Builders of packing lines need a four-axis palletizing robot arm that they can bolt down at the end of their own line. It picks filled cartons off a conveyor and stacks them on pallets on either side. People do this by hand today, and at 50 kg a carton they can't keep it up for a shift. The arm comes with its floor stand and a gripper.

Cartons always stay level. In a finished layer they touch on all sides. Up to a fifth of the middle of a carton's top may be taped or dented. The hall is indoors and dusty from cardboard, and its concrete floor may be drilled. The control cabinet stands beside the arm and is a separate project. Line builders may fit their own grippers, so the tool face must follow the standard.

| Need | Target or limit |
|---|---|
| Yearly volume | 150 |
| Carton | 50 kg; top 400 x 300 to 600 x 400 mm; up to 400 mm high |
| Carton tops to be reached, from the floor | 400 to 1,800 mm, at 850 to 1,400 mm from the turning axis |
| Greatest reach, with carton tops at 1,000 mm | at least 1,700 mm |
| Swing of the arm | at least ±140°, at 120°/s |
| Turn of the carton | at least ±100°, at 220°/s |
| Stand on the floor | within 800 x 800 mm |
| Mass with stand and gripper | at most 650 kg |
| Supply | three-phase 380 V, 6 kVA; air at 6 bar |
| Tool face | ISO 9409-1-100-6-M8 |
| Electric power lost | arm stays up, carton stays held |

---

## What a pallet asks of the arm

The carton's 490 N hangs up to 1.7 m out. I allow 36 kg for wrist and gripper, so 86 kg hangs at the arm's end. The design start brings each axis to full speed in half a second.

The shoulder stands 1,445 mm high, and the gripping face hangs 469 below the wrist pivot. With the wrist level with the shoulder, the face is at 976, about where the longest reach is wanted. The lower arm is 900 long, the forearm 920, and the tool axis stands 145 ahead of the wrist.

## Level cartons, and weight kept off the elbow

| Question | Taken | Alternative | Why it loses |
|---|---|---|---|
| Lifting | two hinged arms | carriage on a column | the rails would take 86 x 9.81 x 1.7 = 1,430 N m in cardboard dust |
| Levelling | two rods and a triangle | a motor at the wrist | even one like the tool drive, 6.4 kg, adds 58 N m to the forearm's load and takes more cables past the elbow |
| Forearm drive | crank at the shoulder, with a rod | drive at the elbow | motor and reducer weigh 47 kg: 47 x 9.81 x 0.89 = 410 N m more on the lower arm |
| Waist drive | hollow reducer, motor beside the axis | motor on the axis | the loom would have to loop outside through the whole swing |
| Gripping | vacuum through foam | side clamps | jaws need gaps between cartons |

The levelling pins sit at equal offsets at shoulder and elbow, and again at elbow and wrist, so the wrist can't tilt. The offset load asks 122 N m of this chain, and a ramp of both arms about 250 more (estimate). On the shortest lever, 84 mm, that is 4.4 kN; I size the rods for 4.5. A 25 x 2 tube over 920 buckles at 23.6 kN.

## The drive rod when the arms fold

Crank and forearm tail are both 220 long. As the parallelogram flattens, the rod force climbs, so the angle between lower arm and crank stays between 23° and 143°. At 23° the drive's peak gives 3,900 / (0.22 x sin 23°) = 45 kN.

- The 32 x 3 tube buckles at 74 kN over 900. The M30 rod ends are rated at 138 kN.
- The crank pin's 48 shank sees 45 kN x 64 mm / 10,860 mm³ = 265 MPa. The 30 journal has about 440 MPa in its radius (estimate), so the pin is hardened and tempered 42CrMo4.

## Four drives

| Axis | Asked | Motor and ratio | Gives, rated / peak |
|---|---|---|---|
| Waist | 86 x 1.87² x 4.19 = 1,260 N m in a start, plus the links | 2 kW, 122.5:1 | 930 / 2,800 N m |
| Lower arm | about 1,270 N m standing still, 725 with springs (estimates) | 2.9 kW, 124.2:1 | 1,560 / 3,900 N m |
| Forearm | 86 x 9.81 x 0.92 = 776 N m, about 850 with its own weight | 2.9 kW, 129:1 | 1,560 / 3,900 N m |
| Tool | 2.2 kg m² x 7.7 rad/s² = 17 N m | 750 W, 81:1 | 150 / 450 N m |

The lower arm's drive could hold its load alone, but at four fifths of its rated torque. Two tension springs of 7.7 N/mm run from the turret to the elbow pin. At full lean they take off 2 x 7.7 x 213 x 0.215 = 705 N m. They pull less when the arm stands steeper, so the most that is left, 725 N m, comes at about 55° of lean.

The waist reducer's main bearings are rated at 3,920 N m. A start at full reach puts about 3,400 on them (estimate), so 13% is left.

## A loom through a turning waist

The waist motor stands 91 off the axis, so its 130 frame passes the loom. A 21-tooth pinion drives a 70-tooth wheel under the hollow reducer. Ten lines rise through a tube of 42 bore and hang free for 900 below their clamp. At 160° of swing they twist by 178° a metre, against the 180 that robot cable bears.

Four of them go on to the wrist, along the levelling rods and over the triangle. Air and signals reach the gripper in an 18 mm conduit, which holds the tool axis to ±120°.

## Holding a carton by its top

The foam pad measures 216 x 380, so it fits the smallest carton. Its 35 slots of 64 x 20 have 41,800 mm² in all. At 60% vacuum they hold 2,540 N, or 2,030 with a fifth open. Each port has a 0.8 orifice, which slows the leak through open slots. That the two ejectors hold 60% against seven open ones isn't shown yet, and has to be worked out from their suction flow. Work asks about 1,310 N and a safety stop 1,500 (estimates). That leaves factors of 1.55 and 1.35, where suction makers ask 2 on cardboard. Before release the pad needs more slots within 400 x 300, and the stop a softer ramp, with the power to drives and brakes cut only once it has ended; how much of each has to be worked out, with the added mass and air. The air valve is open at rest, so lost current doesn't release the carton.

## Welded plate for 150 a year

At this volume castings would each need a pattern, while laser-cut plate needs none. Welding distorts, so the weldments' reducer and motor seats are machined afterwards. Hollow links keep the mass down.

| Pieces | Material | Process |
|---|---|---|
| Pedestal, base | S235, door DC01; deck, reducer seat and stop post S355 | laser, folding, sawn tube, welding, machining |
| Turret | S355, plates of 15 to 25 | laser, welding, machining |
| Lower arm | S235 channel, S355 plates | laser, folding, welding, boring |
| Forearm | S355 sides, S235 top | laser, folding, welding, boring |
| Crank | S355, 30 thick | plasma, machining |
| Pivot pins, crank pin, waist gears | 42CrMo4 | turning, grinding, hobbing |
| Sleeves, distance tubes, tool flange | C45 | turning |
| Rods | S355 tube and inserts | sawing, turning, welding |
| Wrist | S355 | laser, rolling, welding, machining |
| Motor adapter, ejector block, lid, port tray | aluminium 6061-T6 | turning, milling, laser |
| Gripper housing and cover | S235, DC01 | laser, folding, welding, machining |

The main bought parts are the servos with brakes and encoders, reducers, bearings, seals, rod ends, springs, valve, ejectors and cables.

## Pivots that don't depend on weld width

The elbow turns on a 40 pin in two 32008 taper roller bearings, the wrist on a 30 pin in two 32006, all behind lip seals. The inner rings clamp on a distance tube, ground to the measured gap less 0.03. The stack seats on the near plate only, and its spacer slides in the far one. Each rod has a right-hand and a left-hand end, so turning its tube sets its length.

## Building it and getting back in

1. Anchor the pedestal, then bolt on the base and the deck with its reducer. The waist motor goes up through the pedestal's door, and comes out the same way.
2. Bolt on the turret and push the cable tube down through the waist.
3. Lower the arm and crank between the cheeks, then add the forearm's reducer, the adapter and both motors.
4. Fit forearm, triangle, rods and wrist, and set the rod lengths.
5. Hang the springs with the arm 14° forward. Jack screws hold them at 680, so they go on without load.
6. Add the gripper and looms, pin each axis and zero its encoder.

## Check against the brief

| Target | Verdict |
|---|---|
| 150 a year | met: no piece needs a casting pattern or mould |
| 50 kg carton | carried by calculation, but gripped with too little margin, in work and still less in a safety stop; grip on real cartons to be tested |
| Carton sizes | met: the pad lies inside 400 x 300 |
| Tops at 400 to 1,800, 850 to 1,400 out | met: 751 to 1,588 at the bottom, 586 to 1,662 at the top |
| Reach 1,700 | met: 1,871 |
| Swing ±140°, 120°/s | met: ±160°, motor at 2,450 of 3,000 rpm |
| Turn ±100°, 220°/s | met: ±120°, motor at 2,970 of 3,000 rpm |
| Stand within 800 x 800 | met: 704 over the door's screws; the pull on its eight M16 floor anchors in a stop has still to be worked out for the hall's concrete |
| 650 kg | met: 566 kg, estimated |
| 380 V, 6 kVA, 6 bar | voltage and air met; 6 kVA to be tested, as the motors' ratings add up to 8.6 kW; first the draw over a full cycle has to be worked out, and the controller must cap it if it is higher |
| Tool face | met: six M8 threads and an 8 H7 hole on a circle of 100, and a 63 pilot. A dowel standing out of the flange would need a hole in each builder's own gripper, so it is pressed into this gripper's roof and slides in the flange |
| Power lost | standing still, met while the hall's air lasts: the lower arm's brake holds 35 x 124.2 = 4,350 N m, and the forearm's 35 x 129 = 4,515; in motion, still open: the drives must run the safety stop's ramp on the energy they feed back, so this too needs the softer ramp, and is then to be tested |

These weak spots remain:

- Lost air pressure drops the carton, as the gripper has no check valve. So that nobody stands under it, the fence's gate has a lock that needs current to open, and gets it only when the arm stands still and the pad is empty; from inside it opens by hand. Before release the air feed also needs a reserve that lasts while the arm sets the carton down. Its size has to be worked out from the ejectors' air use, the time to set down and the lowest pressure that still grips.
- The cabinet must ramp the axes down before the brakes close. If a drive fault drops a brake at speed, the carton may ask 4,100 N (estimate) and fly off, so the fence must catch it.
- The loom's twist has almost no margin, and its life is to be tested.
- Cardboard dust can clog the pad's orifices, and the vacuum switch, which reads the chamber behind them, wouldn't show it. The model has no filter there; a dust screen or a fixed cleaning interval must be settled before release.

The changes still due before release aren't in the model yet: its pad still has 35 slots, and it lacks the softer stop with its later power cut, the air reserve and any guard against clogged orifices.

design.py (build123d, millimetres) builds the pieces and their assembly, and ends with product, the parts list, where each made piece names the folder of its shop programs. Its other words: bodies: what moves as one, the first standing still; joins: how the copies of a body hold; joints: a tree, each at 0 in the pose drawn; loops: pins that close a linkage; couples: gears, screws, belts and cables; springs: their two ends; cables: drawn only; order: each copy with the way it comes from, and how far; show: about six seconds of the product at work; stands: false if it is held, hung or bolted down; mounted: what a wall, door or bench holds; carries: the load of its use; yearly: how many are made in a year; spec: the ratings, loads, sizes and flows of such a product; drives: what moves each axis; tools: tool points with their payload. Part 1 of 5:

FILE: design.py
"""Four-axis palletizing robot, 50 kg. Arm planes are seen from the near side: x and y lie in the plane, and w is the distance toward the near side."""
import math

from build123d import *


# ---------------------------------------------------------------- links and pose
PEDESTAL_H, BASE_H, SEAT_H, WAIST_GEAR_H, FLOOR_T, SHOULDER_H = 650, 340, 50, 80, 20, 305
ARM_L, FORE_L, CRANK_L, TOOL_OFFSET = 900, 920, 220, 145
FRONT_PIN, SPRING_PIN = (130, 140), (55, 212)
REAR_PIN = (-185, 137)
WAIST_ANGLE, ARM_LEAN, FORE_DIP, TOOL_ANGLE = 8, 23, 40.5, -5
WAIST_RANGE, ARM_RANGE, FORE_RANGE, TOOL_RANGE = 160, (-32, 80), (-15, 105), 120
SPREAD_RANGE = (23, 143)  # between lower arm and crank
ARM_STOPS, FORE_STOPS, SPREAD_STOPS = (-32.5, 81), (-16, 106), (22.7, 143.3)  # where the buffers are first touched

# ---------------------------------------------------------------- shop standards
PITCH = {3: 0.5, 4: 0.7, 5: 0.8, 6: 1, 8: 1.25, 10: 1.5, 12: 1.75, 16: 2}
CORE = {3: 2.5, 4: 3.3, 5: 4.2, 6: 5, 8: 6.8, 10: 8.5, 12: 10.2, 16: 14}
CLEAR = {3: 3.4, 4: 4.5, 5: 5.5, 6: 6.6, 8: 9, 10: 11, 12: 13.5, 16: 17.5}
CAP_HEAD = {3: (5.5, 2.5), 4: (7, 3), 5: (8.5, 4), 6: (10, 5), 8: (13, 6), 10: (16, 8), 12: (18, 10), 16: (24, 14)}  # ISO 4762: head, key
G14, G18 = (13.157, 1.337, 11.8), (9.728, 0.907, 8.8)  # pipe threads: major, pitch, core
LEAD_IN, WELD_GAP, SLIP, PRESS, TIGHT, DOWEL_D, RUN_OUT = 0.8, 0.2, 0.03, 0.06, 0.02, 10, 3
PILOT_PLAY, RING_FIT, BALL_FIT, HUB_FIT = 0.1, 0.04, 0.02, 0.09  # play of a large reducer's pilot; interference of a cup, a ball bearing's ring, and the crank's hub
PIN_PLAY, SEAT_DEPTH = 0.02, 1  # play of a ground pivot pin; depth to which each seat of a reducer or motor is faced after welding
PLUG_THREAD, PLUG_PITCH, PLUG_L, GREASE_WAY = 14, 1, 8, 5  # grease plugs, DIN 906 M10 x 1
SPARE_THREAD = 9  # spare M5 holes on the near cheek and the far hub plate are closed by screws, and painted over
UP, DOWN = (Align.CENTER, Align.CENTER, Align.MIN), (Align.CENTER, Align.CENTER, Align.MAX)
CENTRE = [(0, 0)]


def polar(r, angle):
    return r * math.cos(math.radians(angle)), r * math.sin(math.radians(angle))


def ring(pcd, count, start=0):
    return [polar(pcd / 2, start + 360 * k / count) for k in range(count)]


def grid(xs, ys):
    return [(x, y) for y in ys for x in xs]


def corners(x, y):
    return [(-x, -y), (x, -y), (x, y), (-x, y)]


def moved(points, dx, dy=0):
    return [(x + dx, y + dy) for x, y in points]


# ---------------------------------------------------------------- end stops: a polyurethane bush on a welded peg, met by a horn on the other link
STOP_R, STOP_BUSH, STOP_LIP, HORN_R, HORN_TIP = 168, (32, 56, 20), (35, 3), 186, 6  # STOP_BUSH: bore, outside, length; HORN_TIP: degrees
STOP_HALF = math.degrees(math.asin(STOP_BUSH[1] / 2 / STOP_R))


def peg_steps(d, length):
    """A shank, the bush's seat and the lip that the bush is pushed over."""
    lip = length - STOP_LIP[1]
    return [(d, 0, lip - STOP_BUSH[2]), (STOP_BUSH[0], lip - STOP_BUSH[2], lip), (STOP_LIP[0], lip, length)]


# ---------------------------------------------------------------- pedestal
PEDESTAL_W, PEDESTAL_FLAT, PEDESTAL_T, PEDESTAL_BEND = 700, 516, 4, 6
PEDESTAL_TOP_T, PEDESTAL_FOOT_T, PEDESTAL_OPENING = 20, 12, 520
ANCHORS = grid((-200, 200), (-305, 305)) + grid((-305, 305), (-200, 200))  # M16 floor anchors
LIFTING_HOLES = corners(270, 270)  # M16, for eye bolts DIN 580
DOOR_W, DOOR_H, DOOR_T, DOOR_LAP, DOOR_Z = 400, 480, 2, 24, 320
DOOR_SCREWS = grid((-188, 188), (-228, 0, 228))
_a, _k = (PEDESTAL_W - PEDESTAL_T) / 2, PEDESTAL_FLAT / 2
PEDESTAL_PATH = [(-(_a + _k) / 2, -(_a + _k) / 2), (-_k, -_a), (_k, -_a), (_a, -_k), (_a, _k), ((_a + _k) / 2, (_a + _k) / 2)]

# ---------------------------------------------------------------- base
BASE_W, BASE_WALL, BASE_R, BASE_SHIFT = 300, 10, 12, 20
BASE_FOOT_T, RIM_T, RIM_OPENING, DECK_W, DECK_T = 20, 15, 262, 314, 20
HATCH_BACK, HATCH_L, HATCH_W, HATCH_R = -118, 258, 170, 10  # the waist motor comes out through it into the pedestal, and the loom hangs through it
BASE_TUBE_H = BASE_H - DECK_T - RIM_T
BASE_BOLTS, BASE_DOWELS = grid((-112, -40, 40, 112), (-112, 112)), [(76, 112), (-76, -112)]
DECK_SCREWS = corners(141, 141) + grid((-70, 70), (-141, 141)) + grid((-141, 141), (-70, 70))
RIM_BAY = [(120, -72), (138, -54), (138, 54), (120, 72)]  # room for the waist motor
PANEL_W, PANEL_H, PANEL_T, PANEL_Z, PANEL_LAP = 200, 244, 6, 152, 20
PANEL_SCREWS = grid((-90, 90), (-112, 0, 112))
POWER_AT, SIGNAL_AT, AIR_AT, EARTH_AT, BATTERY_AT = (0, 72), (0, 20), (-66, -38), (-68, -10), (18, -50)
SOCKET_CUTOUT, SOCKET_SCREWS, SOCKET_BACK, UNION_D = (82, 35), corners(51.5, 16), 20, 16  # heavy-duty connector, size 16 B
BOARD_T, STANDOFF_H = 1.6, 8
BATTERY_BOARD, BATTERY_HOLES, BATTERY_HEADERS = (90, 56), corners(40, 23), grid((-24, -8, 8, 24), (20,))
BATTERY_WINDOW, BATTERY_COVER, BATTERY_COVER_T, BATTERY_SCREWS = (94, 60), (116, 78), 3, grid((-53, 53), (0,))  # the board comes out on its cover
GRIP_SIZE, GRIP_Y, GRIP_SCREWS, GRIP_SEAT, GRIP_REACH = (80, 16, 78), -92, grid((-32, 32), (0,)), 64, 60  # the loom's clamp on the plate's inner face
CELL_Y, CELL_PEGS, CELL_PEG_D = -12, [(-23.24, 6), (23.24, -6)], 2.64  # AA holder, Keystone 2460
SEAT_D, SEAT_BORE, WAIST_PILOT, WAIST_PILOT_DEPTH, WAIST_BOLTS, WAIST_BOLT_DEPTH = 256, 197, 199, 10, ring(233, 12, 15), 19
POST_W, POST_T, POST_H, POST_R, POST_ANGLE = 50, 25, 82, 154, -45
ZERO_W, ZERO_T, ZERO_H, ZERO_R, ZERO_FOOT, ZERO_TICKS, ZERO_PITCH = 40, 6, 124, 133, 34, 11, 9
ZERO_PATH = [(ZERO_FOOT, ZERO_T / 2), (0, ZERO_T / 2), (0, ZERO_H)]
ZERO_SCREWS = grid((ZERO_R + 24,), (-11, 11))
ZERO_NOTCH, WAIST_ZERO = (DOWEL_D + 0.1, 7), [polar(ZERO_R, 30)]  # the zero pin drops through the turret's floor into the post's notch
BAR_L, BAR_W, BAR_T, BAR_AT, BAR_GAP = 84, 22, 8, (140, 82), 14
BAR_HOLES = [(0, -10), (0, 30)]

# ---------------------------------------------------------------- waist drive
MODULE, PINION_Z, WHEEL_Z, GEAR_W, BACKLASH, WAIST_RATIO = 2, 21, 70, 20, 0.1, 36.75
MOTOR_OFFSET = MODULE * (PINION_Z + WHEEL_Z) / 2
PINION_HOLE, PINION_POCKET_H = 52, 41
PINION_OUT, PINION_IN = [(36, 14, 28), (MODULE * (PINION_Z + 2), 28, 50)], [(22, 14, 50)]
WHEEL_BORE, WHEEL_SCREWS, WHEEL_DROP = 70, ring(85, 6), 41
WHEEL_OUT, WHEEL_IN = [(MODULE * (WHEEL_Z + 2), 0, GEAR_W)], [(WHEEL_BORE, 0, GEAR_W)]
END_WASHER_OUT, END_WASHER_IN = [(30, 0, 3)], [(CLEAR[6], 0, 3)]
SEAL_50 = (50, 72, 8)
TUBE_D, TUBE_BORE, TUBE_L, TUBE_CLEAR = 50, 42, 170, 54
TUBE_LIP_D, TUBE_LIP_T = 56, 4
TUBE_OUT, TUBE_IN = [(TUBE_D, 0, TUBE_L - 16), (TUBE_D + 1 + PRESS, TUBE_L - 16, TUBE_L - TUBE_LIP_T), (TUBE_LIP_D, TUBE_L - TUBE_LIP_T, TUBE_L)], [(TUBE_BORE, 0, TUBE_L)]
FLOOR_BORE, TUBE_SCREWS = 80, ring(94, 4, 45)
COLLAR_OUT, COLLAR_IN = [(FLOOR_BORE - 0.1, -10, 0), (106, 0, 6)], [(TUBE_D + 1, -10, 6 - TUBE_LIP_T), (TUBE_LIP_D + 0.4, 6 - TUBE_LIP_T, 6)]
OUTPUT_BOLTS, OUTPUT_DOWEL, WAIST_VENT = ring(130, 8, 22.5), [(65, 0)], [polar(65, 135)]  # grease goes in at the seat, and rises through the reducer to the vent
OUTPUT_SEAT, WAIST_CASE_SEAT, WAIST_FACE, WAIST_MOTOR_SEAT = 196, 251, WAIST_GEAR_H + SEAT_DEPTH, (134, 134, 12)
# Place in the cable tube and diameter of each line of the loom.
SLOTS = {"crank power": (5, -13, 12), "crank brake": (5, -3, 5), "crank encoder": (14.5, -4, 6), "arm power": (5, 13, 12), "arm brake": (5, 3, 5), "arm encoder": (14.5, 4, 6),
         "power": (-8, -12, 8), "signals": (-12, -4, 6), "encoder": (-12, 4, 6), "air": (-8, 12, 8)}

# ---------------------------------------------------------------- turret
TURRET_L, TURRET_W, CHEEK_T, CHEEK_W = 320, 436, 25, 168  # CHEEK_W: outer faces, each side of the middle
FLOOR_DRAINS = corners(60, 125)  # between the cheeks
CHEEK_LUG = [(-128, 90), (-86, 192), (36, 192), (76, 136)]
LUG_H, EAR_R = CHEEK_LUG[1][1], 28
CHEEK_BORE, CHEEK_SEAT, CHEEK_BOLTS, MOTOR_SEAT = 240, 284, ring(260, 12, 15), 236
WINDOW_AT, WINDOW_W, WINDOW_H = (68, -244), 56, 58
GUARD_AT, GUARD_W, GUARD_H, GUARD_T, GUARD_HOLES = (68, -199), 56, 30, 3, [(-10, 5), (10, 5)]
ENTRY_W, ENTRY_H, ENTRY_T, ENTRY_HOLES = 72, 104, 2, [(0, -44), (0, 44)]  # closes the far window
ENTRY_GROMMET = (40, 32, 48, 2.2)  # hole, bore, flange and its thickness
WALL_T, WALL_H, WALL_SLOT, WALL_SILL = 20, 176, 106, 42
WALL_W = 2 * (CHEEK_W - CHEEK_T)
RIB_T, RIB_H, RIB_FOOT, RIB_TOP, RIB_X = 15, 194, 46, 22, 122
BUFFER_W, BUFFER_H, BUFFER_T, BUFFER_AT, BUFFER_HOLES = 46, 26, 18, (76, 171), [(-11, -5), (11, -5)]  # the lower arm is laid down on them while its rods are off
DOG_R, DOG_ANGLE, DOG_H, DOG_FOOT = 167, POST_ANGLE + 180, 70, (50, 0, 8)
DOG_OUT = [DOG_FOOT, (36, DOG_FOOT[2], peg_steps(36, DOG_H)[0][2]), *peg_steps(36, DOG_H)[1:]]  # in a crash it bends at 56 kN, before the post, and takes the arm's 760 J in 14 mm
ARM_POST_ANGLE, ARM_POST_OUT, CRANK_POST_OUT = 161, peg_steps(50, 77), peg_steps(50, 41)  # each shank ends 2 short of the plate that meets its bush
ARM_POST = polar(STOP_R, ARM_POST_ANGLE)
ANCHOR_H, ANCHOR_BACK, ANCHOR_NOSE, ANCHOR_EAR_T, ANCHOR_T = 2 * (SPRING_PIN[1] - LUG_H), -91, -33, 20, 40
ANCHOR_SCREWS, ANCHOR_SINK = (-81, -62), (14, 8.5)  # behind the spring pin
ANCHOR_EYE_R, ANCHOR_NECK = 15, (-38, -51)  # the ear is necked, so that the balancer swings clear beyond the rear stop
ZERO_PIN_X, ZERO_HOLE_R, ZERO_HOLE_ANGLE = -52, 178, 112
ARM_ZERO_R, ARM_ZERO_ANGLE = 170, 15  # behind the lower arm, which is pinned upright
ZERO_BOSS_D, ZERO_SLOT_DEPTH = 22, 12  # the pin enters a radial slot, so that only the angle counts
ZERO_PIN_OUT = [(8, -12, -3), (6, -3, 0), (14, 0, 12), (DOWEL_D - SLIP, 12, 50)]

# ---------------------------------------------------------------- crank drive, on the near side: the reducer's case is bolted to the cheek
GEAR_SEAT_W, OUTPUT_W, MOTOR_W, CRANK_RATIO = CHEEK_W - SEAT_DEPTH, 118, 280, 129
ADAPTER_OUT = [(298, 172, 232), (236, 232, MOTOR_W)]
ADAPTER_IN = [(281, 172, 192), (212, 192, 225), (160, 225, 250), (SEAL_50[1], 250, 258.5), (56, 258.5, 276), (114.3, 276, MOTOR_W)]
ADAPTER_FACE, JACK_HOLES, JACK_THREAD, PLUG_W = ADAPTER_OUT[0][2], ring(268, 4, 60), 16, 212
DRIVE_BOLTS, DRIVE_DOWEL, DRIVE_PILOT = ring(140, 6, 30), [(-88, 0)], 110

# ---------------------------------------------------------------- arm drive, on the far side: the reducer's output is bolted to the cheek, and its case turns with the arm
ARM_RATIO, ARM_PILOT, ARM_FLANGE, ARM_CASE_BOLTS, ARM_CASE_THREAD = 124.2, 202, (238, 25), ring(220, 16, 11.25), 18
ARM_SPIGOT, ARM_BOLTS, ARM_SINK, ARM_DOWEL, ARM_DOWEL_DEPTH = (100, 6.5), ring(140, 8, 22.5), (20, 14), [(70, 0)], 18
DOWEL_VENT = 5  # the dowel is pressed home in the cheek and slides into the reducer; this hole behind it lets the air out and takes a punch
INNER_W, SHAFT_CLEAR = CHEEK_W - CHEEK_T, 56
ARM_CASE_SEAT, ARM_FACE, ARM_PLUG_Z = 242, INNER_W + 2 * SEAT_DEPTH, 95

# ---------------------------------------------------------------- lower arm
ARM_W, ARM_T, ARM_BEND, ARM_START, ARM_END, ARM_ROOT, ARM_TIP = 62, 6, 8, 103, 672, 52, 34  # ARM_W, ARM_ROOT, ARM_TIP: half sizes
ARM_TAPER = math.degrees(math.atan((ARM_ROOT - ARM_TIP) / (ARM_END - ARM_START)))
CHANNEL_L = math.hypot(ARM_ROOT - ARM_TIP, ARM_END - ARM_START)
CHANNEL_PATH = [(-ARM_W + ARM_T / 2, 2 * ARM_ROOT + 2), (-ARM_W + ARM_T / 2, ARM_T / 2), (ARM_W - ARM_T / 2, ARM_T / 2), (ARM_W - ARM_T / 2, 2 * ARM_ROOT + 2)]
TOE, TOE_W, VENT_D = 3.4, 92, 8  # the web runs on to the drum
BACK_L = CHANNEL_L + TOE - 2 * ARM_TIP * math.sin(math.radians(ARM_TAPER))
RECESS_AT, RECESS, DOUBLER = 203 - ARM_START + TOE - BACK_L / 2, (28, 64), (52, 88)  # the drive rod's eye dips into the back at the tightest fold; a doubler closes the box behind it
DRUM_D, DRUM_WALL = 219, 8
HUB_R, HUB_T, TONGUE_L, HUB_BLEND = 135, 25, 258, 30
CRANK_BEARING, HUB_OPENING = (100, 140, 20), 130  # 61920
CRANK_FLOAT = 0.5  # the two reducers fix crank and arm endwise, so this bearing's outer ring slides in its seat, so far each way
CRANK_SEAT, CRANK_BEARING_W = (CRANK_BEARING[1] + PIN_PLAY, CRANK_BEARING[2] + 2 * CRANK_FLOAT), ARM_W + HUB_T - CRANK_FLOAT - CRANK_BEARING[2]
KEEPER_WASHER, KEEPER_OFFSET, KEEPER_THREAD = (5.3, 15, 1), 5.5, 12  # three washers lap the outer ring of each ball bearing
CRANK_KEEPERS = ring(CRANK_BEARING[1] + 2 * KEEPER_OFFSET, 3)
FLAG_X, FLAG_R, FLAG_T, FLAG_HOLES, FLAG_THREAD = 213, 24, 2, [(6, -7), (6, 7)], 9
PAD_L, PAD_W, PAD_T, PAD_SINK, PAD_HOLES, PAD_THREAD = 88, 23, 16, 13.2, [(-32, 0), (32, 0)], 10  # the flat of the crank pin's flange lands on it as the arms fold
ARM_ZERO_OUT = [(ZERO_BOSS_D, 0, INNER_W - 3 - ARM_W - HUB_T)]
FORK_T, FORK_R, FORK_START, FORK_CORNER = 25, 48, 625, 22
FORK_W = ARM_W + FORK_T
GUSSET_T, GUSSET_H, GUSSET_FOOT = 8, 72, 46
ELBOW_PIN_D, BOSS_T = 40, 18
FORK_PAD, FORK_RELIEF = 48, (100, 2)  # the near fork plate's inner face is relieved round a pad, which is small enough to be faced through the far plate's bore
BOSS_OUT = [(80, 0, BOSS_T)]

# ---------------------------------------------------------------- rod ends and rods
EYE_16 = dict(bore=16, pitch=2, ball_w=21, eye_w=15, head=42, ball=28.58, reach=66, thread=40, seat=42, nut=(24, 8), edge=0.3)
EYE_30 = dict(bore=30, pitch=2, ball_w=22, eye_w=19, head=73, ball=40.7, reach=110, thread=65, seat=75, nut=(46, 15), edge=0.6)  # ISO 12240-4, series E
LINK_D, LINK_WALL, LINK_COLLAR, LINK_W = 25, 2, 26, -84.5
ROD_D, ROD_WALL, ROD_COLLAR, SPIGOT_L = 32, 3, 40, 12
LINK_INSERT_OUT = [(LINK_D, 0, LINK_COLLAR), (LINK_D - 2 * LINK_WALL - WELD_GAP, LINK_COLLAR, LINK_COLLAR + SPIGOT_L)]
LINK_INSERT_IN = [(16, 0, LINK_COLLAR + SPIGOT_L)]
ROD_INSERT_OUT, ROD_INSERT_IN = [(42, 0, ROD_COLLAR + SPIGOT_L)], [(EYE_30["bore"], 0, ROD_COLLAR), (ROD_D + WELD_GAP, ROD_COLLAR, ROD_COLLAR + SPIGOT_L)]  # the tube sits in its socket
# Each rod has a right-hand and a left-hand (LH) end: turning its tube sets it to the length of the arm beside it, and the jam nuts lock it. A groove marks each LH insert
MARK_START, MARK_END, MARK_DEPTH = 8, 12, 1
LH_LINK_INSERT_OUT, LH_ROD_INSERT_OUT = [[(d, 0, MARK_START), (d - 2 * MARK_DEPTH, MARK_START, MARK_END), (d, MARK_END, end), *spigot] for (d, _, end), *spigot in (LINK_INSERT_OUT, ROD_INSERT_OUT)]
LINK_START, ROD_START = EYE_16["seat"] + LINK_COLLAR, EYE_30["seat"] + ROD_COLLAR
LINK_IN_W, LINK_OUT_W, LINK_GAP = LINK_W + EYE_16["ball_w"] / 2, LINK_W - EYE_16["ball_w"] / 2, 5  # ball, washer and triangle are 1 longer than their stud's shoulder
ROLL_GAP = 0.5  # each washer is a cup: its floor bears on the ball, and its rim stands so far off the eye, so that a levelling rod can't roll over on its balls
LINK_WASHER_H = LINK_GAP + (EYE_16["ball_w"] - EYE_16["eye_w"]) / 2 - ROLL_GAP
LINK_WASHER_OUT, LINK_WASHER_IN = [(34, 0, LINK_WASHER_H)], [(16.2, 0, LINK_GAP), (26, LINK_GAP, LINK_WASHER_H)]
STUD_SEAT = 5  # depth of the seat for a 16 x 25 shoulder screw, ISO 7379
LINK_BOSS_L = CHEEK_W - CHEEK_T + LINK_OUT_W
LINK_BOSS_OUT = [(40, 0, LINK_BOSS_L - 5), (21, LINK_BOSS_L - 5, LINK_BOSS_L)]
LINK_BOSS_IN = [(12, 0, LINK_BOSS_L - STUD_SEAT), (16, LINK_BOSS_L - STUD_SEAT, LINK_BOSS_L)]
PEG_D, PEG_L, PEG_BORE, PEG_HOLE_Z, PEG_FROM_PIN = 34, 122, LINK_D + 0.5, 20, 100  # it slides over the painted rod

# ---------------------------------------------------------------- crank
CRANK_W, CRANK_T, CRANK_R, CRANK_END_R, CRANK_FACING = 93, 30, 102, 64, 208
CRANK_OUT_W = CRANK_W + CRANK_T
CRANK_HUB_START, CRANK_SHOULDER = CRANK_BEARING_W - 1, CRANK_BEARING_W + CRANK_BEARING[2]
CRANK_HUB_OUT = [(CRANK_BEARING[0] + BALL_FIT, CRANK_HUB_START, CRANK_SHOULDER), (DRIVE_PILOT + HUB_FIT, CRANK_SHOULDER, OUTPUT_W), (DRIVE_PILOT - SLIP, OUTPUT_W, OUTPUT_W + 5)]
CRANK_HUB_IN = [(80, CRANK_HUB_START, OUTPUT_W + 5)]
ZERO_BOSS_ANGLE, ZERO_BOSS_OUT = 17, [(ZERO_BOSS_D, 0, INNER_W - 3 - CRANK_OUT_W)]  # the forearm is pinned 85 degrees down, with the lower arm 30 forward
BALL_W, BALL_COLLAR, LOCK_NUT_H = EYE_30["ball_w"] / 2, 16, 8
# At the tightest fold the rod carries 8 kN at rest, 14 kN in a ramp and 45 kN at the drive's peak. At that peak the journal has 190 MPa, 440 in its radius, and the shank 270,
# against a yield of 650. Five M12 press the flange on with 90 MPa, of which the bending takes off 77, so the joint stays shut; the crank has 240 MPa.
PIN_JOURNAL, PIN_COLLAR, PIN_SHANK = (EYE_30["bore"] - PIN_PLAY, -9, BALL_W), (36, BALL_W, BALL_COLLAR), (48, BALL_COLLAR, 64)
PIN_FLANGE, PIN_FLAT, PIN_TURN, CRANK_PIN_SEAT = (90, PIN_SHANK[2], CRANK_W + SEAT_DEPTH), 30, -90 - SPREAD_STOPS[0], 40
PIN_BLENDS = [(PIN_JOURNAL, EYE_30["edge"]), (PIN_COLLAR, 3), (PIN_SHANK, 5)]  # the radius in which each step runs into the next
PIN_PCD, PIN_THREAD, PIN_SINK = 66, 21, (20, 12)
PIN_TAPS, PIN_SCREWS = ring(PIN_PCD, 6)[1:], moved(ring(PIN_PCD, 6, PIN_TURN)[1:], CRANK_L)  # none stands at the flat, so the pin fits one way only
CRANK_PIN_OUT = [(PIN_JOURNAL[0], -21, -12), (27.5, -12, PIN_JOURNAL[1]), PIN_JOURNAL, PIN_COLLAR, PIN_SHANK, PIN_FLANGE, (CRANK_PIN_SEAT - PIN_PLAY, PIN_FLANGE[2], CRANK_OUT_W - 1)]
CRANK_PEG_ANGLE, CRANK_PEG_OUT = 17, peg_steps(40, 27)  # it meets the near hub plate's horn as the arms open
# The post on the near cheek is met by the crank's flank as the forearm rises, and by its horn as the forearm drops.
FLANK_LEAD = math.degrees(math.acos((CRANK_R - CRANK_END_R) / CRANK_L) - math.acos((CRANK_R + STOP_BUSH[1] / 2) / STOP_R))
CRANK_POST_ANGLE = 180 - FORE_STOPS[0] + FLANK_LEAD

# ---------------------------------------------------------------- forearm and elbow
FORE_W, FORE_T, FORE_STRIP_T, FORE_END_R = 56, 6, 5, 46  # FORE_W: half the width
FORE_TOP = [(-283, 42), (-100, 97), (40, 97), (FORE_L, FORE_END_R)]
TAIL_END, TAIL_HEEL, TAIL_R = (-306, -6), (-276, -FORE_END_R), 45
STRIP_W = 2 * (FORE_W - FORE_T)
FORE_SLOPE = (FORE_TOP[2][1] - FORE_END_R) / (FORE_L - FORE_TOP[2][0])
_drop = FORE_STRIP_T / 2
FORE_TOP_PATH = [(-250, 49.3), (FORE_TOP[1][0] + 0.4, FORE_TOP[1][1] - _drop), (FORE_TOP[2][0], FORE_TOP[2][1] - _drop), (FORE_L - 30, FORE_END_R + 30 * FORE_SLOPE - _drop)]
FORE_BEND, BELLY_START, BELLY_END = 8, 45, FORE_L - 45
ELBOW_BEARING = dict(bore=40, od=68, width=19, cup=14.5, roller=6.6, rollers=22, angle=13.856, lean=12.358, apex=-114.304, slant=126.157)  # 32008
WRIST_BEARING = dict(bore=30, od=55, width=17, cup=13, roller=5.9, rollers=19, angle=15.996, lean=14.064, apex=-76.837, slant=87.448)  # 32006
ELBOW_SEAL, WRIST_SEAL, CONE_W = (50, 68, 8), (40, 55, 7), 46
ELBOW_CUP_W, WRIST_CUP_W, ELBOW_HUB_D, WRIST_HUB_D = CONE_W - ELBOW_BEARING["width"], CONE_W - WRIST_BEARING["width"], 80, 70
ELBOW_SEAT, WRIST_SEAT = ELBOW_BEARING["od"] - RING_FIT, WRIST_BEARING["od"] - RING_FIT
ELBOW_WAIST, WRIST_WAIST = 20, 22  # half the length over which each hub centres its distance tube until the pin is in


def waisted(end_d, middle_d, end, middle):
    """Three steps, symmetric about z = 0."""
    return [(end_d, -end, -middle), (middle_d, -middle, middle), (end_d, middle, end)]


ELBOW_HUB_OUT, ELBOW_HUB_IN = [(ELBOW_HUB_D - WELD_GAP, -FORE_W, FORE_W)], [(ELBOW_SEAT, -FORE_W, -ELBOW_CUP_W), *waisted(60, 58, ELBOW_CUP_W, ELBOW_WAIST), (ELBOW_SEAT, ELBOW_CUP_W, FORE_W)]
WRIST_HUB_OUT, WRIST_HUB_IN = [(WRIST_HUB_D - WELD_GAP, -FORE_W, FORE_W)], [(WRIST_SEAT, -FORE_W, -WRIST_CUP_W), *waisted(48, 45.5, WRIST_CUP_W, WRIST_WAIST), (WRIST_SEAT, WRIST_CUP_W, FORE_W)]
# Each pivot's cones slide on their pin and are clamped on a distance tube, which sets the preload. With the cups pressed in and both cones seated, the gap between
# the cones is measured, and the tube is ground 0.03 shorter. The bearings' widths add up to 0.64 to that gap. The tube passes through a cup, so it can be taken out again.
# The stack bears on the near plate only: the spacer slides in the far plate, so the fork's welded width does not count
MATCHING_STOCK, MATCHING_EDGE = 0.45, 1.2  # on each end of a distance tube, as it is turned
ELBOW_BLANK, WRIST_BLANK = ELBOW_CUP_W + MATCHING_STOCK, WRIST_CUP_W + MATCHING_STOCK
ELBOW_TUBE_OUT, ELBOW_TUBE_IN = waisted(48, 56, ELBOW_BLANK, ELBOW_WAIST), [(ELBOW_PIN_D + 0.5, -ELBOW_BLANK, ELBOW_BLANK)]
ELBOW_SLEEVE_OUT, ELBOW_SLEEVE_IN = [(ELBOW_SEAL[0], CONE_W, ARM_W + SEAT_DEPTH)], [(ELBOW_PIN_D + 0.1, CONE_W, ARM_W + SEAT_DEPTH)]
# The tail pin is a stud that screws into the far boss and bridges the two sides. At the rod's 45 kN it has 410 MPa, and the sides 130 at the bosses
TAIL_BOSS_D, TAIL_SEAT, TAIL_FAR = 42, 41, 60
TAIL_BOSS_OUT, TAPPED_BOSS_OUT = [[(40, BALL_W, BALL_COLLAR), (50, BALL_COLLAR, FORE_W - FORE_T), (TAIL_BOSS_D - WELD_GAP, FORE_W - FORE_T, end)] for end in (FORE_W, TAIL_FAR)]
TAIL_BOSS_IN, TAPPED_BOSS_IN = [(EYE_30["bore"], BALL_W, FORE_W)], [(EYE_30["bore"], BALL_W, TAIL_SEAT), (16, TAIL_SEAT, TAIL_FAR)]
TAIL_PIN_OUT = [(16, -TAIL_FAR, -TAIL_SEAT - 4), (13, -TAIL_SEAT - 4, -TAIL_SEAT), (EYE_30["bore"] - SLIP, -TAIL_SEAT, FORE_W - 1), (13, FORE_W - 1, FORE_W + 3), (16, FORE_W + 3, FORE_W + 21)]
TAIL_WASHER_OUT, TAIL_WASHER_IN = [(44, 0, 5)], [(16.5, 0, 5)]
TRIANGLE_T, TRIANGLE_HUB_R, TRIANGLE_EYE_R, STRUT_W = 25, 46, 20, 26
TRIANGLE_W = LINK_OUT_W - LINK_GAP
TRIANGLE_BEARING, TRIANGLE_OPENING = (40, 68, 21), 60  # 3008
TRIANGLE_KEEPERS = ring(TRIANGLE_BEARING[1] + 2 * KEEPER_OFFSET, 3, 30)
TRIANGLE_SEAT = (TRIANGLE_BEARING[1] - BALL_FIT, TRIANGLE_BEARING[2])
ELBOW_SPACER_OUT, ELBOW_SPACER_IN = [(ELBOW_SEAL[0] - SLIP, TRIANGLE_W, -CONE_W)], [(ELBOW_PIN_D, TRIANGLE_W, -CONE_W)]
CLIP_D, CLIP_W, CLIP_T, CLIP_REACH, CLIP_THREAD, WRAP_L = 20, 12, 2, 22, 12, 50  # cushioned clips hold the loom on the triangle's outer face
STRUT_MIDDLE, REAR_CLIP, FRONT_CLIP = TRIANGLE_EYE_R - STRUT_W / 2, (125, 164), (90, 25)  # each clip's distance from the elbow, and its angle
SPRING_W, LOCK_NUT_PITCH = 158, 1.5
SPRING_IN_W, SPRING_OUT_W = SPRING_W - EYE_16["ball_w"] / 2, SPRING_W + EYE_16["ball_w"] / 2
ELBOW_PIN_OUT = [(12, -186, -172), (9.5, -172, -168), (16 - SLIP, -168, -SPRING_IN_W), (22, -SPRING_IN_W, -133), (35, -133, -122), (32.5, -122, -119),
                 (ELBOW_PIN_D - PIN_PLAY, -119, FORK_W + BOSS_T), (48, FORK_W + BOSS_T, 120), (22, 120, SPRING_IN_W), (16 - SLIP, SPRING_IN_W, 168), (9.5, 168, 172), (12, 172, 186)]

# ---------------------------------------------------------------- balancers
SPRING_OD, SPRING_WIRE, SPRING_FREE, CUFF_D, CUFF_L = 44, 7, 490, 46, 12
SPRING_ID, COIL_THREAD, COIL_RELIEF, COIL_GRIP = SPRING_OD - 2 * SPRING_WIRE, 34, 25, 36  # the end coils lie in a thread of the wire's pitch
BELLOWS_D, BELLOWS_T, BELLOWS_FOLDS = 60, 1.5, 30
GUIDE_D, GUIDE_BORE, GUIDE_L, PLUNGER_D, BUSH = 22, 17, 440, 16, (16, 18, 20)
FOOT_PLUG_OUT = [(26, EYE_16["seat"], 64), (CUFF_D, 64, 64 + CUFF_L), (COIL_RELIEF, 64 + CUFF_L, 87), (COIL_THREAD, 87, 112)]
FOOT_PLUG_IN = [(16, EYE_16["seat"], 87), (GUIDE_D, 87, 112)]
HEAD_PLUG_OUT = [(CUFF_D, EYE_16["seat"], EYE_16["seat"] + CUFF_L), (COIL_RELIEF, EYE_16["seat"] + CUFF_L, 65), (COIL_THREAD, 65, 88)]
HEAD_PLUG_IN = [(16, EYE_16["seat"], 88)]
GUIDE_START, SPRING_START, SPRING_END = FOOT_PLUG_IN[1][1], FOOT_PLUG_OUT[2][1], HEAD_PLUG_OUT[1][1]
PLUNGER_START = EYE_16["reach"]
# With the foot's rod end out, a jack screw is run in against the plunger until the balancer is HELD_SPAN long. That is just short of its pins' least distance,
# with the arm 14 degrees forward: there it goes on and comes off with no load, and in work the plunger stands off the screw, which has a locking patch.
HELD_SPAN, JACK_START, JACK_L = 680, EYE_16["reach"] + 3, 80
PLUNGER_L = HELD_SPAN - PLUNGER_START - JACK_START - JACK_L
PLUNGER_OUT = [(PLUNGER_D, 0, 24), (13, 24, 28), (PLUNGER_D - 0.05, 28, PLUNGER_L)]

# ---------------------------------------------------------------- wrist
WRIST_W, WRIST_T, WRIST_R, WRIST_EYE_R, WRIST_FRONT, WRIST_KNEE = 69, 10, 40, 23, 178, 70  # WRIST_W: outer faces
WRIST_FLOOR_T, WRIST_DROP, WRIST_FLOOR_START, TOOL_MOTOR_SEAT = 21, 53, 64, (82, 82, 12)
WRIST_DECK = WRIST_FLOOR_T - WRIST_DROP
NOSE_R, NOSE_T, NOSE_H = math.hypot(WRIST_FRONT - TOOL_OFFSET, WRIST_W), 6, 67
LUG_W, LUG_T, LUG_REACH, LUG_HOLE_R, LUG_Z = 30, 25, 102, 90, -20
TOOL_ZERO = [polar(LUG_HOLE_R, 45)]  # a 10 rod through the lug drops into this hole in the gripper's roof
TAB_W, TAB_T, TAB_REACH, TAB_ANGLE = 42, 4, 98, -38  # carries the conduit's gland
CONDUIT_D, GLAND = 18, dict(thread=25, pitch=1.5, length=10, flats=30, height=28, nut=(32, 5))
# The loom stays outside the far side, which closes on the upper rod as the forearm rises, and enters through a gland in it
LOOM_GLAND, LOOM_ENTRY = dict(thread=32, pitch=1.5, length=15, flats=36, height=24, nut=(38, 5)), (108, 88)
ENTRY_LANES = {"power": (5, 0), "air": (-5, 0), "signals": (0, -7.5), "encoder": (0, 7.5)}
WRIST_PIN_D = 30
WRIST_PIN_OUT = [(WRIST_PIN_D - PIN_PLAY, -WRIST_W, WRIST_W)]  # the pin ends short of the far cap, which clamps the stack
WRIST_SEAT_D = WRIST_SEAL[0] - 0.5  # the stack's seat in the near side is faced through the far side's bore
WRIST_TUBE_OUT, WRIST_TUBE_IN = waisted(37, 43.5, WRIST_BLANK, WRIST_WAIST), [(WRIST_PIN_D + 0.5, -WRIST_BLANK, WRIST_BLANK)]
WRIST_NEAR, WRIST_FAR = WRIST_W - WRIST_T + SEAT_DEPTH, WRIST_W + 1  # ends of the stack
WRIST_SLEEVE_OUT, WRIST_SLEEVE_IN = [(WRIST_SEAL[0], CONE_W, WRIST_NEAR - 1.5), (WRIST_SEAT_D - 0.5, WRIST_NEAR - 1.5, WRIST_NEAR)], [(WRIST_PIN_D + 0.1, CONE_W, WRIST_NEAR)]
WRIST_SPACER_OUT, WRIST_SPACER_IN = [(WRIST_SEAL[0] - SLIP, -WRIST_FAR, -CONE_W)], [(WRIST_PIN_D, -WRIST_FAR, -CONE_W)]
CAP_T, CAP_RECESS = 9, (24, 4)
CAP_OUT, CAP_IN = [(48, 0, CAP_T)], [(CLEAR[10], 0, CAP_T - CAP_RECESS[1]), (CAP_RECESS[0], CAP_T - CAP_RECESS[1], CAP_T)]
TIE_OUT, TIE_IN = [(25, WRIST_T - WRIST_W, WRIST_W - WRIST_T)], [(16.5, WRIST_T - WRIST_W, WRIST_W - WRIST_T)]
TOOL_GEAR_H, TOOL_RATIO, TOOL_PILOT, TOOL_BOLTS = 62, 81, 94, ring(123, 12, 15)
FLANGE_T, FLANGE_PILOT, FLANGE_HOLES, FLANGE_DOWEL = 17, 63, ring(100, 6, 30), [(50, 0)]  # ISO 9409-1-100-6-M8
DOWEL_SLIDE, DOWEL_PRESS = 8.015, 7.96  # the gripper's dowel, of tolerance h8, slides in the flange's H7 hole and is pressed into the roof, so nothing stands out of the tool face
FLANGE_OUT, FLANGE_IN = [(125, 0, FLANGE_T)], [(FLANGE_PILOT, 0, 6), (40, 6, FLANGE_T)]
FLANGE_BOLTS, FLANGE_SINK = ring(80, 6, 15), (14, 9)
PILOT_SEAT, PILOT_BORE = 6, 50  # the gripper's spigot is a ring that is pressed into its roof
PILOT_OUT, PILOT_IN = [(FLANGE_PILOT + PRESS, -PILOT_SEAT, 0), (FLANGE_PILOT - SLIP, 0, 5)], [(PILOT_BORE, -PILOT_SEAT, 5)]

# ---------------------------------------------------------------- gripper; heights are measured down from the tool flange
HOUSING_L, HOUSING_W, HOUSING_H, HOUSING_T, ROOF_T, BACK_T, SKIRT_H = 186, 190, 241, 5, 10, 5, 193
NECK_L, NECK_H, FOOT_W, HOUSING_BEND = 116, 220, 128, 5
SIDE_PATH = [(HOUSING_W / 2 - HOUSING_T / 2, 0), (HOUSING_W / 2 - HOUSING_T / 2, HOUSING_T / 2 - HOUSING_H), (FOOT_W, HOUSING_T / 2 - HOUSING_H)]
PORT_AT, PORT_D = (-53, -155), 25
STAY_T, STAY_H, STAY_FOOT = 6, 102, 30
COVER_T, COVER_LIP, COVER_X, COVER_BEVEL, HOSE_Z, PEEP_AT, PEEP_D = 2, 42, 112, 16, -38, (-40, -112), 4
_y = HOUSING_W / 2 + COVER_T / 2
_x = COVER_X - COVER_T / 2
COVER_PATH = [(COVER_X - COVER_LIP, -_y), (_x - COVER_BEVEL, -_y), (_x, COVER_BEVEL - _y), (_x, _y - COVER_BEVEL), (_x - COVER_BEVEL, _y), (COVER_X - COVER_LIP, _y)]
COVER_SCREWS = grid((79,), (-20, -94, -168))
VALVE_AT, VALVE_HOLES = (-15, -100), [(-22.75, -13), (22.75, -13)]
JUNCTION_AT, JUNCTION_BOARD, JUNCTION_HOLES = (-56, -166), (64, 44), corners(27, 17)
LOOM_HEADER, VALVE_HEADER, SWITCH_HEADER = (0, 14), (-12, -13), (12, -13)
BLOCK_L, BLOCK_W, BLOCK_H, END_CAP_T, GASKET_T, GASKET_GAP = 236, 116, 35, 8, 1, 0.85
BLOCK_BOLTS, END_SCREWS = corners(34, 110), [(-48, 0), (48, 0)]
CARTRIDGE_D, CARTRIDGE_L, CARTRIDGE_SEAT, FEED_D, CARTRIDGE_BORES = 19, 170, 170.2, 17, [(-13, 0), (13, 0)]
CAP_RING, CAP_RING_SEAT = (18, 2), (22, 1.5)  # an O-ring round each feed bore, so that the blank cap lies on metal
SUCTION_D, SUCTION_PORTS, FEED_AT, SWITCH_AT = 16, [(0, -20), (0, 15)], (0, 70), (0, -20)
EXHAUST_L, EXHAUST_W, EXHAUST_SLOTS, CAP_R = 22, 6, grid(range(-30, 31, 12), (0,)), 2
PLATE_W, PLATE_L, PLATE_R, LID_T, TRAY_T, FOAM_T = 216, 380, 10, 16, 18, 25
CHAMBER_W, CHAMBER_L, CHAMBER_R, CHAMBER_DEPTH = 180, 340, 11, 9
LID_SCREWS = grid((-99, 99), (-180, -90, 0, 90, 180)) + grid((-33, 33), (-180, 180))
PORT_PITCH, PORT_COUNT, ORIFICE_D, ORIFICE_SINK, SLOT_L, SLOT_W = (28, 72), (7, 5), 0.8, (6, 6), 64, 20
PORTS = grid(*[[pitch * (k - (count - 1) / 2) for k in range(count)] for pitch, count in zip(PORT_PITCH, PORT_COUNT)])
BLOCK_Z = -HOUSING_H - BLOCK_H
LID_Z = BLOCK_Z - GASKET_GAP - LID_T
TRAY_Z = LID_Z - GASKET_GAP - TRAY_T
SQUEEZED = Pos(0, 0, (GASKET_GAP - GASKET_T) / 2)

# ---------------------------------------------------------------- servos: flange face at z = 0, shaft toward +z
BIG = dict(frame=180, pilot=114.3, pcd=200, bolt=12, flange=18, body=145, bell=(172, 200), cap=(88, 225), journal=40, shaft=(35, 6, 79), key=(10, 8, 50, 5), end=8)
MID = dict(frame=130, pilot=110, pcd=145, bolt=8, flange=12, body=150, bell=(124, 195), cap=(80, 220), journal=28, shaft=(22, 14, 49.5), key=(6, 6, 28, 3.5), end=6)
SMALL = dict(frame=80, pilot=70, pcd=90, bolt=5, flange=8, body=76, bell=(78, 108), cap=(40, 130), journal=20, shaft=(19, 4, 35), key=(6, 6, 20, 3.5), end=5)
POWER_THREAD, SIGNAL_THREAD, SOCKET_L = 28, 14, 12
PILOT_H, CORD, RING_GAP = 3, 1.5, 1.2  # an O-ring on a pilot's end is squeezed by a fifth
MOTOR_RECESS = PILOT_H + RING_GAP

# ---------------------------------------------------------------- fabric sleeves
SLEEVE_T, TIE_R, TIE_RISE, TIE_W = 0.8, 18.5, 5.2, 7.6
LOWER_TIES = [(x, TIE_RISE) for x in (150, 440, 730)]  # along the rod, and above its axis
UPPER_TIES = [(x, TIE_RISE) for x in (78, 96, 400)] + [(x, -TIE_RISE) for x in (630, 690)]
# Between the ties: distance along the rod, lowest and highest point, half width. The skirt at the wrist also leans to the far side, by so many degrees.
LOWER_SWELLS = [(290, -16, 25, 20), (590, -16, 25, 20)]
UPPER_SWELLS = [(150, -17, 24, 20), (260, -24, 24, 21), (340, -19, 24, 20), (450, -22, 24, 23), (520, -30, 23, 24), (590, -35, 22, 23)]
UPPER_SKIRT = [(715, -44, 16, 24, 10), (745, -88, 19, 32, 33), (770, -100, 19, 31, 48)]
UPPER_BUNCH = [(8, 4, 37, 24, 14), (26, 0, 28, 20, 19), (44, -2, 10, 17.5, 30)]  # over the front pin: distance along the rod, its middle's place toward the far side and above the rod, half width and height
BUNCH_SEAM = (0, 0, 22), (60, 46, 44)  # open where the rod's eye comes out: middle, size
LOOP_WRAP = [(-6, -3, 42, 13), (-24, -13, 60, 14), (-35, -32, 79, 14), (-33, -50, 93, 15), (-26, -69, 106, 16), (-15, -85, 116, 18)]  # its middle, from the front clip on, and its radius
MOTOR_SLEEVE = [(CHEEK_W, *WINDOW_AT, 22), (215, 52, -260, 25), (275, 30, -270, 28), (350, 10, -257, 31), (415, 0, -237, 31), (472, 0, -232, 22)]  # w, x, y, radius
MOTOR_SLEEVE_SEAM = (8, -215, 338), (34, 70, 90)  # open where the power and brake cables come out: middle, size

# ---------------------------------------------------------------- frames
ACROSS, FLIP, ALONG = Rot(90, 0, 0), Rot(0, 180, 0), Rot(0, 90, 0)

UPRIGHT = Rot(-90, 0, 0)
PEDESTAL = Rot(0, 0, -WAIST_ANGLE)
BASE = PEDESTAL * Pos(BASE_SHIFT, 0, PEDESTAL_H)
DECK = PEDESTAL * Pos(0, 0, PEDESTAL_H + BASE_H)
DOOR = PEDESTAL * Plane((-PEDESTAL_W / 2, 0, DOOR_Z), (0, -1, 0), (-1, 0, 0)).location
PANEL = BASE * Plane((-BASE_W / 2, 0, PANEL_Z), (0, -1, 0), (-1, 0, 0)).location
WAIST_GEAR = DECK * Pos(0, 0, SEAT_H)
WAIST_MOTOR = DECK * Pos(MOTOR_OFFSET, 0, SEAT_DEPTH - DECK_T)
TURRET = Pos(0, 0, PEDESTAL_H + BASE_H + SEAT_H + WAIST_GEAR_H)
WAIST_OUTPUT = TURRET * Pos(0, 0, -WAIST_GEAR_H)
SHOULDER = TURRET * Pos(0, 0, FLOOR_T + SHOULDER_H) * ACROSS
ARM = SHOULDER * Rot(0, 0, 90 - ARM_LEAN)
CRANK = SHOULDER * Rot(0, 0, 180 - FORE_DIP)
ELBOW_XY = polar(ARM_L, 90 - ARM_LEAN)
ELBOW = SHOULDER * Pos(*ELBOW_XY)
FORE = ELBOW * Rot(0, 0, -FORE_DIP)
WRIST = ELBOW * Pos(*polar(FORE_L, -FORE_DIP))
DRIVE_ROD = SHOULDER * Pos(*polar(CRANK_L, 180 - FORE_DIP)) * Rot(0, 0, 90 - ARM_LEAN)
LOWER_LINK = SHOULDER * Pos(*REAR_PIN, LINK_W) * Rot(0, 0, 90 - ARM_LEAN)
UPPER_LINK = ELBOW * Pos(*FRONT_PIN, LINK_W) * Rot(0, 0, -FORE_DIP)
SPRING_SPAN = math.dist(ELBOW_XY, SPRING_PIN)
SPRING_ANGLE = math.degrees(math.atan2(ELBOW_XY[1] - SPRING_PIN[1], ELBOW_XY[0] - SPRING_PIN[0]))
SPRING_FEET = [SHOULDER * Pos(*SPRING_PIN, w) * Rot(0, 0, SPRING_ANGLE) for w in (SPRING_W, -SPRING_W)]
SPRING_HEADS = [foot * Pos(SPRING_SPAN, 0) * Rot(0, 0, 180) for foot in SPRING_FEET]
TOOL_GEAR = WRIST * Pos(TOOL_OFFSET, -WRIST_DROP) * UPRIGHT
TOOL_OUTPUT = TOOL_GEAR * Rot(0, 0, TOOL_ANGLE)
TOOL_MOTOR = TOOL_GEAR * Pos(0, 0, WRIST_FLOOR_T - SEAT_DEPTH) * Rot(180, 0, 0)
GRIPPER = TOOL_OUTPUT * Pos(0, 0, -TOOL_GEAR_H - FLANGE_T)
BACK_WALL = GRIPPER * Plane((BACK_T - HOUSING_L / 2, 0, 0), (0, -1, 0), (-1, 0, 0)).location
CHANNEL = ARM * Pos(ARM_START, -ARM_ROOT) * Rot(0, 0, ARM_TAPER) * ALONG


# ================================================================ features
def on(points, z=0):
    """Places on a face that looks up."""
    return [Pos(x, y, z) for x, y in points]


def under(points, z=0):
    """Places on a face that looks down."""
    return [Pos(x, y, z) * Rot(180, 0, 0) for x, y in points]


def within(frame, places):
    return [frame * place for place in places]


def drilled(places, d, depth):
    with Locations(*places):
        Cylinder(d / 2, depth, align=DOWN, mode=Mode.SUBTRACT)


def tapped(places, d, depth):
    """Blind threads; the core hole goes three pitches deeper."""
    drilled(places, d, depth)
    drilled(places, CORE[d], depth + RUN_OUT * PITCH[d])


def countersunk(places, d):
    with Locations(*places):
        Cone(0, d / 2, d / 2, align=DOWN, mode=Mode.SUBTRACT)


def bored(places, d, depth):
    """A seat with its lead-in."""
    drilled(places, d, depth)
    with Locations(*places):
        Cone(d / 2, d / 2 + LEAD_IN, LEAD_IN, align=DOWN, mode=Mode.SUBTRACT)


def contour(steps, side, edge):
    """Radius and z along steps of (diameter, from, to), with each outside corner broken and a ramp up to each slight step. side is 1 outside and -1 in a bore."""
    points = []
    for k, (d, z0, z1) in enumerate(steps):
        for z, way, other in ((z0, 1, k - 1), (z1, -1, k + 1)):
            rise = side * (d - steps[other][0]) / 2 if 0 <= other < len(steps) else 2 * edge
            c = min(edge, 0.6 * rise, (z1 - z0) / 3) if d and rise > 0 else 0
            ramp = c and 0 <= other < len(steps) and rise < 0.6
            points += [(d / 2, z + way * min(2, (z1 - z0) / 3))] if ramp else [(d / 2 - side * c, z), (d / 2, z + way * c)][::way] if c else [(d / 2, z)]
    return points


def half_section(outer, inner=None, edge=LEAD_IN):
    bore = contour(inner or [(0, outer[0][1], outer[-1][2])], -1, edge)
    with BuildSketch(Plane.XZ) as section:
        Polygon(*contour(outer, 1, edge), *bore[::-1], align=None)
    return section.sketch


def turned(outer, inner=None, edge=LEAD_IN):
    with BuildPart() as piece:
        revolve(half_section(outer, inner, edge), Axis.Z)
    return piece.part


def sleeve(bore, od, length, start=0):
    return turned([(od, start, start + length)], [(bore, start, start + length)], edge=0)


def folded_section(path, t, r):
    """Sheet of thickness t along a middle line, with inside bend radius r."""
    with BuildSketch() as section:
        with BuildLine():
            FilletPolyline(*path, radius=r + t / 2)
        trace(line_width=t)
    return section.sketch


def belt_line(circles):
    """Tangent points round circles (x, y, r), taken anticlockwise."""
    points = []
    for (x0, y0, r0), (x1, y1, r1) in zip(circles, circles[1:] + circles[:1]):
        angle = math.degrees(math.atan2(y1 - y0, x1 - x0) - math.acos((r0 - r1) / math.dist((x0, y0), (x1, y1))))
        points += moved([polar(r0, angle)], x0, y0) + moved([polar(r1, angle)], x1, y1)
    return points


def round_hull(circles):
    with BuildSketch() as hull:
        Polygon(*belt_line(circles), align=None)
        for x, y, r in circles:
            with Locations((x, y)):
                Circle(r)
    return hull.sketch


def horn(angle, way, foot):
    """A stop's lug: a radial face at the angle, the metal to one side of it (way is 1 or -1), and a back that runs down to the foot."""
    return Polygon(*[(0, 0), polar(HORN_R, angle), polar(HORN_R, angle + way * HORN_TIP), foot][::way], align=None)


def grease_port(places, way, wall):
    """A plug's thread, and the passage that goes on from it."""
    drilled(places, way, wall)
    drilled(places, 10 - PLUG_PITCH, PLUG_THREAD + RUN_OUT * PLUG_PITCH)
    drilled(places, 10, PLUG_THREAD)


def near(vertices, points):
    return [min(vertices, key=lambda v: math.dist((v.X, v.Y), point)) for point in points]


def flat_plate(width, height, t, r=0, holes=(), d=0):
    with BuildPart() as plate:
        with BuildSketch():
            RectangleRounded(width, height, r) if r else Rectangle(width, height)
        extrude(amount=t)
        if holes:
            drilled(on(holes, t), d, t)
    return plate.part


def gusset(foot, height, top, t, heel=0):
    """A rib that stands in a corner at the origin; heel clears a bend there."""
    with BuildPart() as rib:
        with BuildSketch():
            Polygon(*([(0, heel), (heel, 0)] if heel else [(0, 0)]), (foot, 0), (foot, 4), (top, height), (0, height), align=None)
        extrude(amount=t)
    return rib.part


def gear_outline(teeth):
    """Involute teeth of 20 degrees, the first on +x."""
    pitch = MODULE * teeth / 2
    base, root, tip = pitch * math.cos(math.radians(20)), pitch - 1.25 * MODULE, pitch + MODULE
    involute = lambda r: math.degrees(math.tan(math.acos(base / r)) - math.acos(base / r)) if r > base else 0
    half = lambda r: math.degrees((math.pi * MODULE / 2 - BACKLASH) / (2 * pitch)) + involute(pitch) - involute(r)
    radii = [root + (tip - root) * k / 5 for k in range(6)]
    with BuildSketch() as outline:
        with BuildLine():
            for k in range(teeth):
                a, step = 360 * k / teeth, 360 / teeth
                Spline(*[polar(r, a - half(r)) for r in radii])
                ThreePointArc(polar(tip, a - half(tip)), polar(tip, a), polar(tip, a + half(tip)))
                Spline(*[polar(r, a + half(r)) for r in radii[::-1]])
                ThreePointArc(polar(root, a + half(root)), polar(root, a + step / 2), polar(root, a + step - half(root)))
        make_face()
    return outline.sketch


def keyway(motor, z0, z1):
    """DIN 6885 keyway in a hub, on +x."""
    width, height, _, sunk = motor["key"]
    with Locations((0, 0, z0)):
        Box(motor["shaft"][0] / 2 + height - sunk + 0.3, width, z1 - z0, align=(Align.MIN, Align.CENTER, Align.MIN), mode=Mode.SUBTRACT)


# ================================================================ pedestal
def make_pedestal_front():
    with BuildPart() as shell:
        extrude(folded_section(PEDESTAL_PATH, PEDESTAL_T, PEDESTAL_BEND), amount=PEDESTAL_H, dir=(0, 0, 1))
    return shell.part


DOOR_FACE = Plane((PEDESTAL_W / 2, 0, DOOR_Z), (0, 1, 0), (1, 0, 0))


def make_pedestal_rear():
    with BuildPart() as shell:
        add(make_pedestal_front())
        with BuildSketch(DOOR_FACE):
            RectangleRounded(DOOR_W - 2 * DOOR_LAP, DOOR_H - 2 * DOOR_LAP, 20)
        extrude(amount=-PEDESTAL_T, mode=Mode.SUBTRACT)
        drilled(within(DOOR_FACE.location, on(DOOR_SCREWS)), 4, PEDESTAL_T)
    return shell.part


def pedestal_inside():
    inset = PEDESTAL_T / 2 + WELD_GAP
    a, k = (PEDESTAL_W - PEDESTAL_T) / 2 - inset, PEDESTAL_FLAT / 2 - inset * math.tan(math.pi / 8)
    with BuildSketch() as inside:
        Polygon((-k, -a), (k, -a), (a, -k), (a, k), (k, a), (-k, a), (-a, k), (-a, -k), align=None)
        fillet(inside.vertices(), PEDESTAL_BEND)
    return inside.sketch


def hatch(back, length):
    with BuildSketch() as opening:
        with Locations((back + length / 2, 0)):
            RectangleRounded(length, HATCH_W, HATCH_R)
    return opening.sketch


def make_pedestal_top():
    with BuildPart() as top:
        extrude(pedestal_inside(), amount=PEDESTAL_TOP_T)
        extrude(hatch(BASE_SHIFT + HATCH_BACK, HATCH_L), amount=PEDESTAL_TOP_T, mode=Mode.SUBTRACT)
        drilled(on(moved(BASE_BOLTS, BASE_SHIFT), PEDESTAL_TOP_T), CLEAR[16], PEDESTAL_TOP_T)
        drilled(on(LIFTING_HOLES, PEDESTAL_TOP_T), 16, PEDESTAL_TOP_T)
        drilled(on(moved(BASE_DOWELS, BASE_SHIFT), PEDESTAL_TOP_T), DOWEL_D, PEDESTAL_TOP_T)
    return top.part


def make_pedestal_foot():
    with BuildPart() as foot:
        extrude(pedestal_inside(), amount=PEDESTAL_FOOT_T)
        with BuildSketch():
            RectangleRounded(PEDESTAL_OPENING, PEDESTAL_OPENING, 80)
        extrude(amount=PEDESTAL_FOOT_T, mode=Mode.SUBTRACT)
        drilled(on(ANCHORS, PEDESTAL_FOOT_T), 18, PEDESTAL_FOOT_T)
    return foot.part


def make_door():
    return flat_plate(DOOR_W, DOOR_H, DOOR_T, 8, DOOR_SCREWS, CLEAR[4])


# ================================================================ base
PANEL_FACE = Plane((-BASE_W / 2, 0, PANEL_Z), (0, -1, 0), (-1, 0, 0))
PANEL_WINDOW = (PANEL_W - 2 * PANEL_LAP, PANEL_H - 2 * PANEL_LAP, 12)


def make_base_tube():
    with BuildPart() as tube:
        with BuildSketch():
            RectangleRounded(BASE_W, BASE_W, BASE_R)
            RectangleRounded(BASE_W - 2 * BASE_WALL, BASE_W - 2 * BASE_WALL, BASE_R - BASE_WALL, mode=Mode.SUBTRACT)
        extrude(amount=BASE_TUBE_H)
        with BuildSketch(PANEL_FACE):
            RectangleRounded(*PANEL_WINDOW)
        extrude(amount=-BASE_WALL, mode=Mode.SUBTRACT)
        drilled(within(PANEL_FACE.location, on(PANEL_SCREWS)), 6, BASE_WALL)
    return tube.part


def make_base_foot():
    size = BASE_W - 2 * (BASE_WALL + WELD_GAP)
    with BuildPart() as foot:
        add(flat_plate(size, size, BASE_FOOT_T, 4, BASE_BOLTS, 16))
        extrude(hatch(HATCH_BACK, HATCH_L + HATCH_R), amount=BASE_FOOT_T, mode=Mode.SUBTRACT)
        drilled(on(BASE_DOWELS, BASE_FOOT_T), DOWEL_D + 0.1, BASE_FOOT_T)
    return foot.part
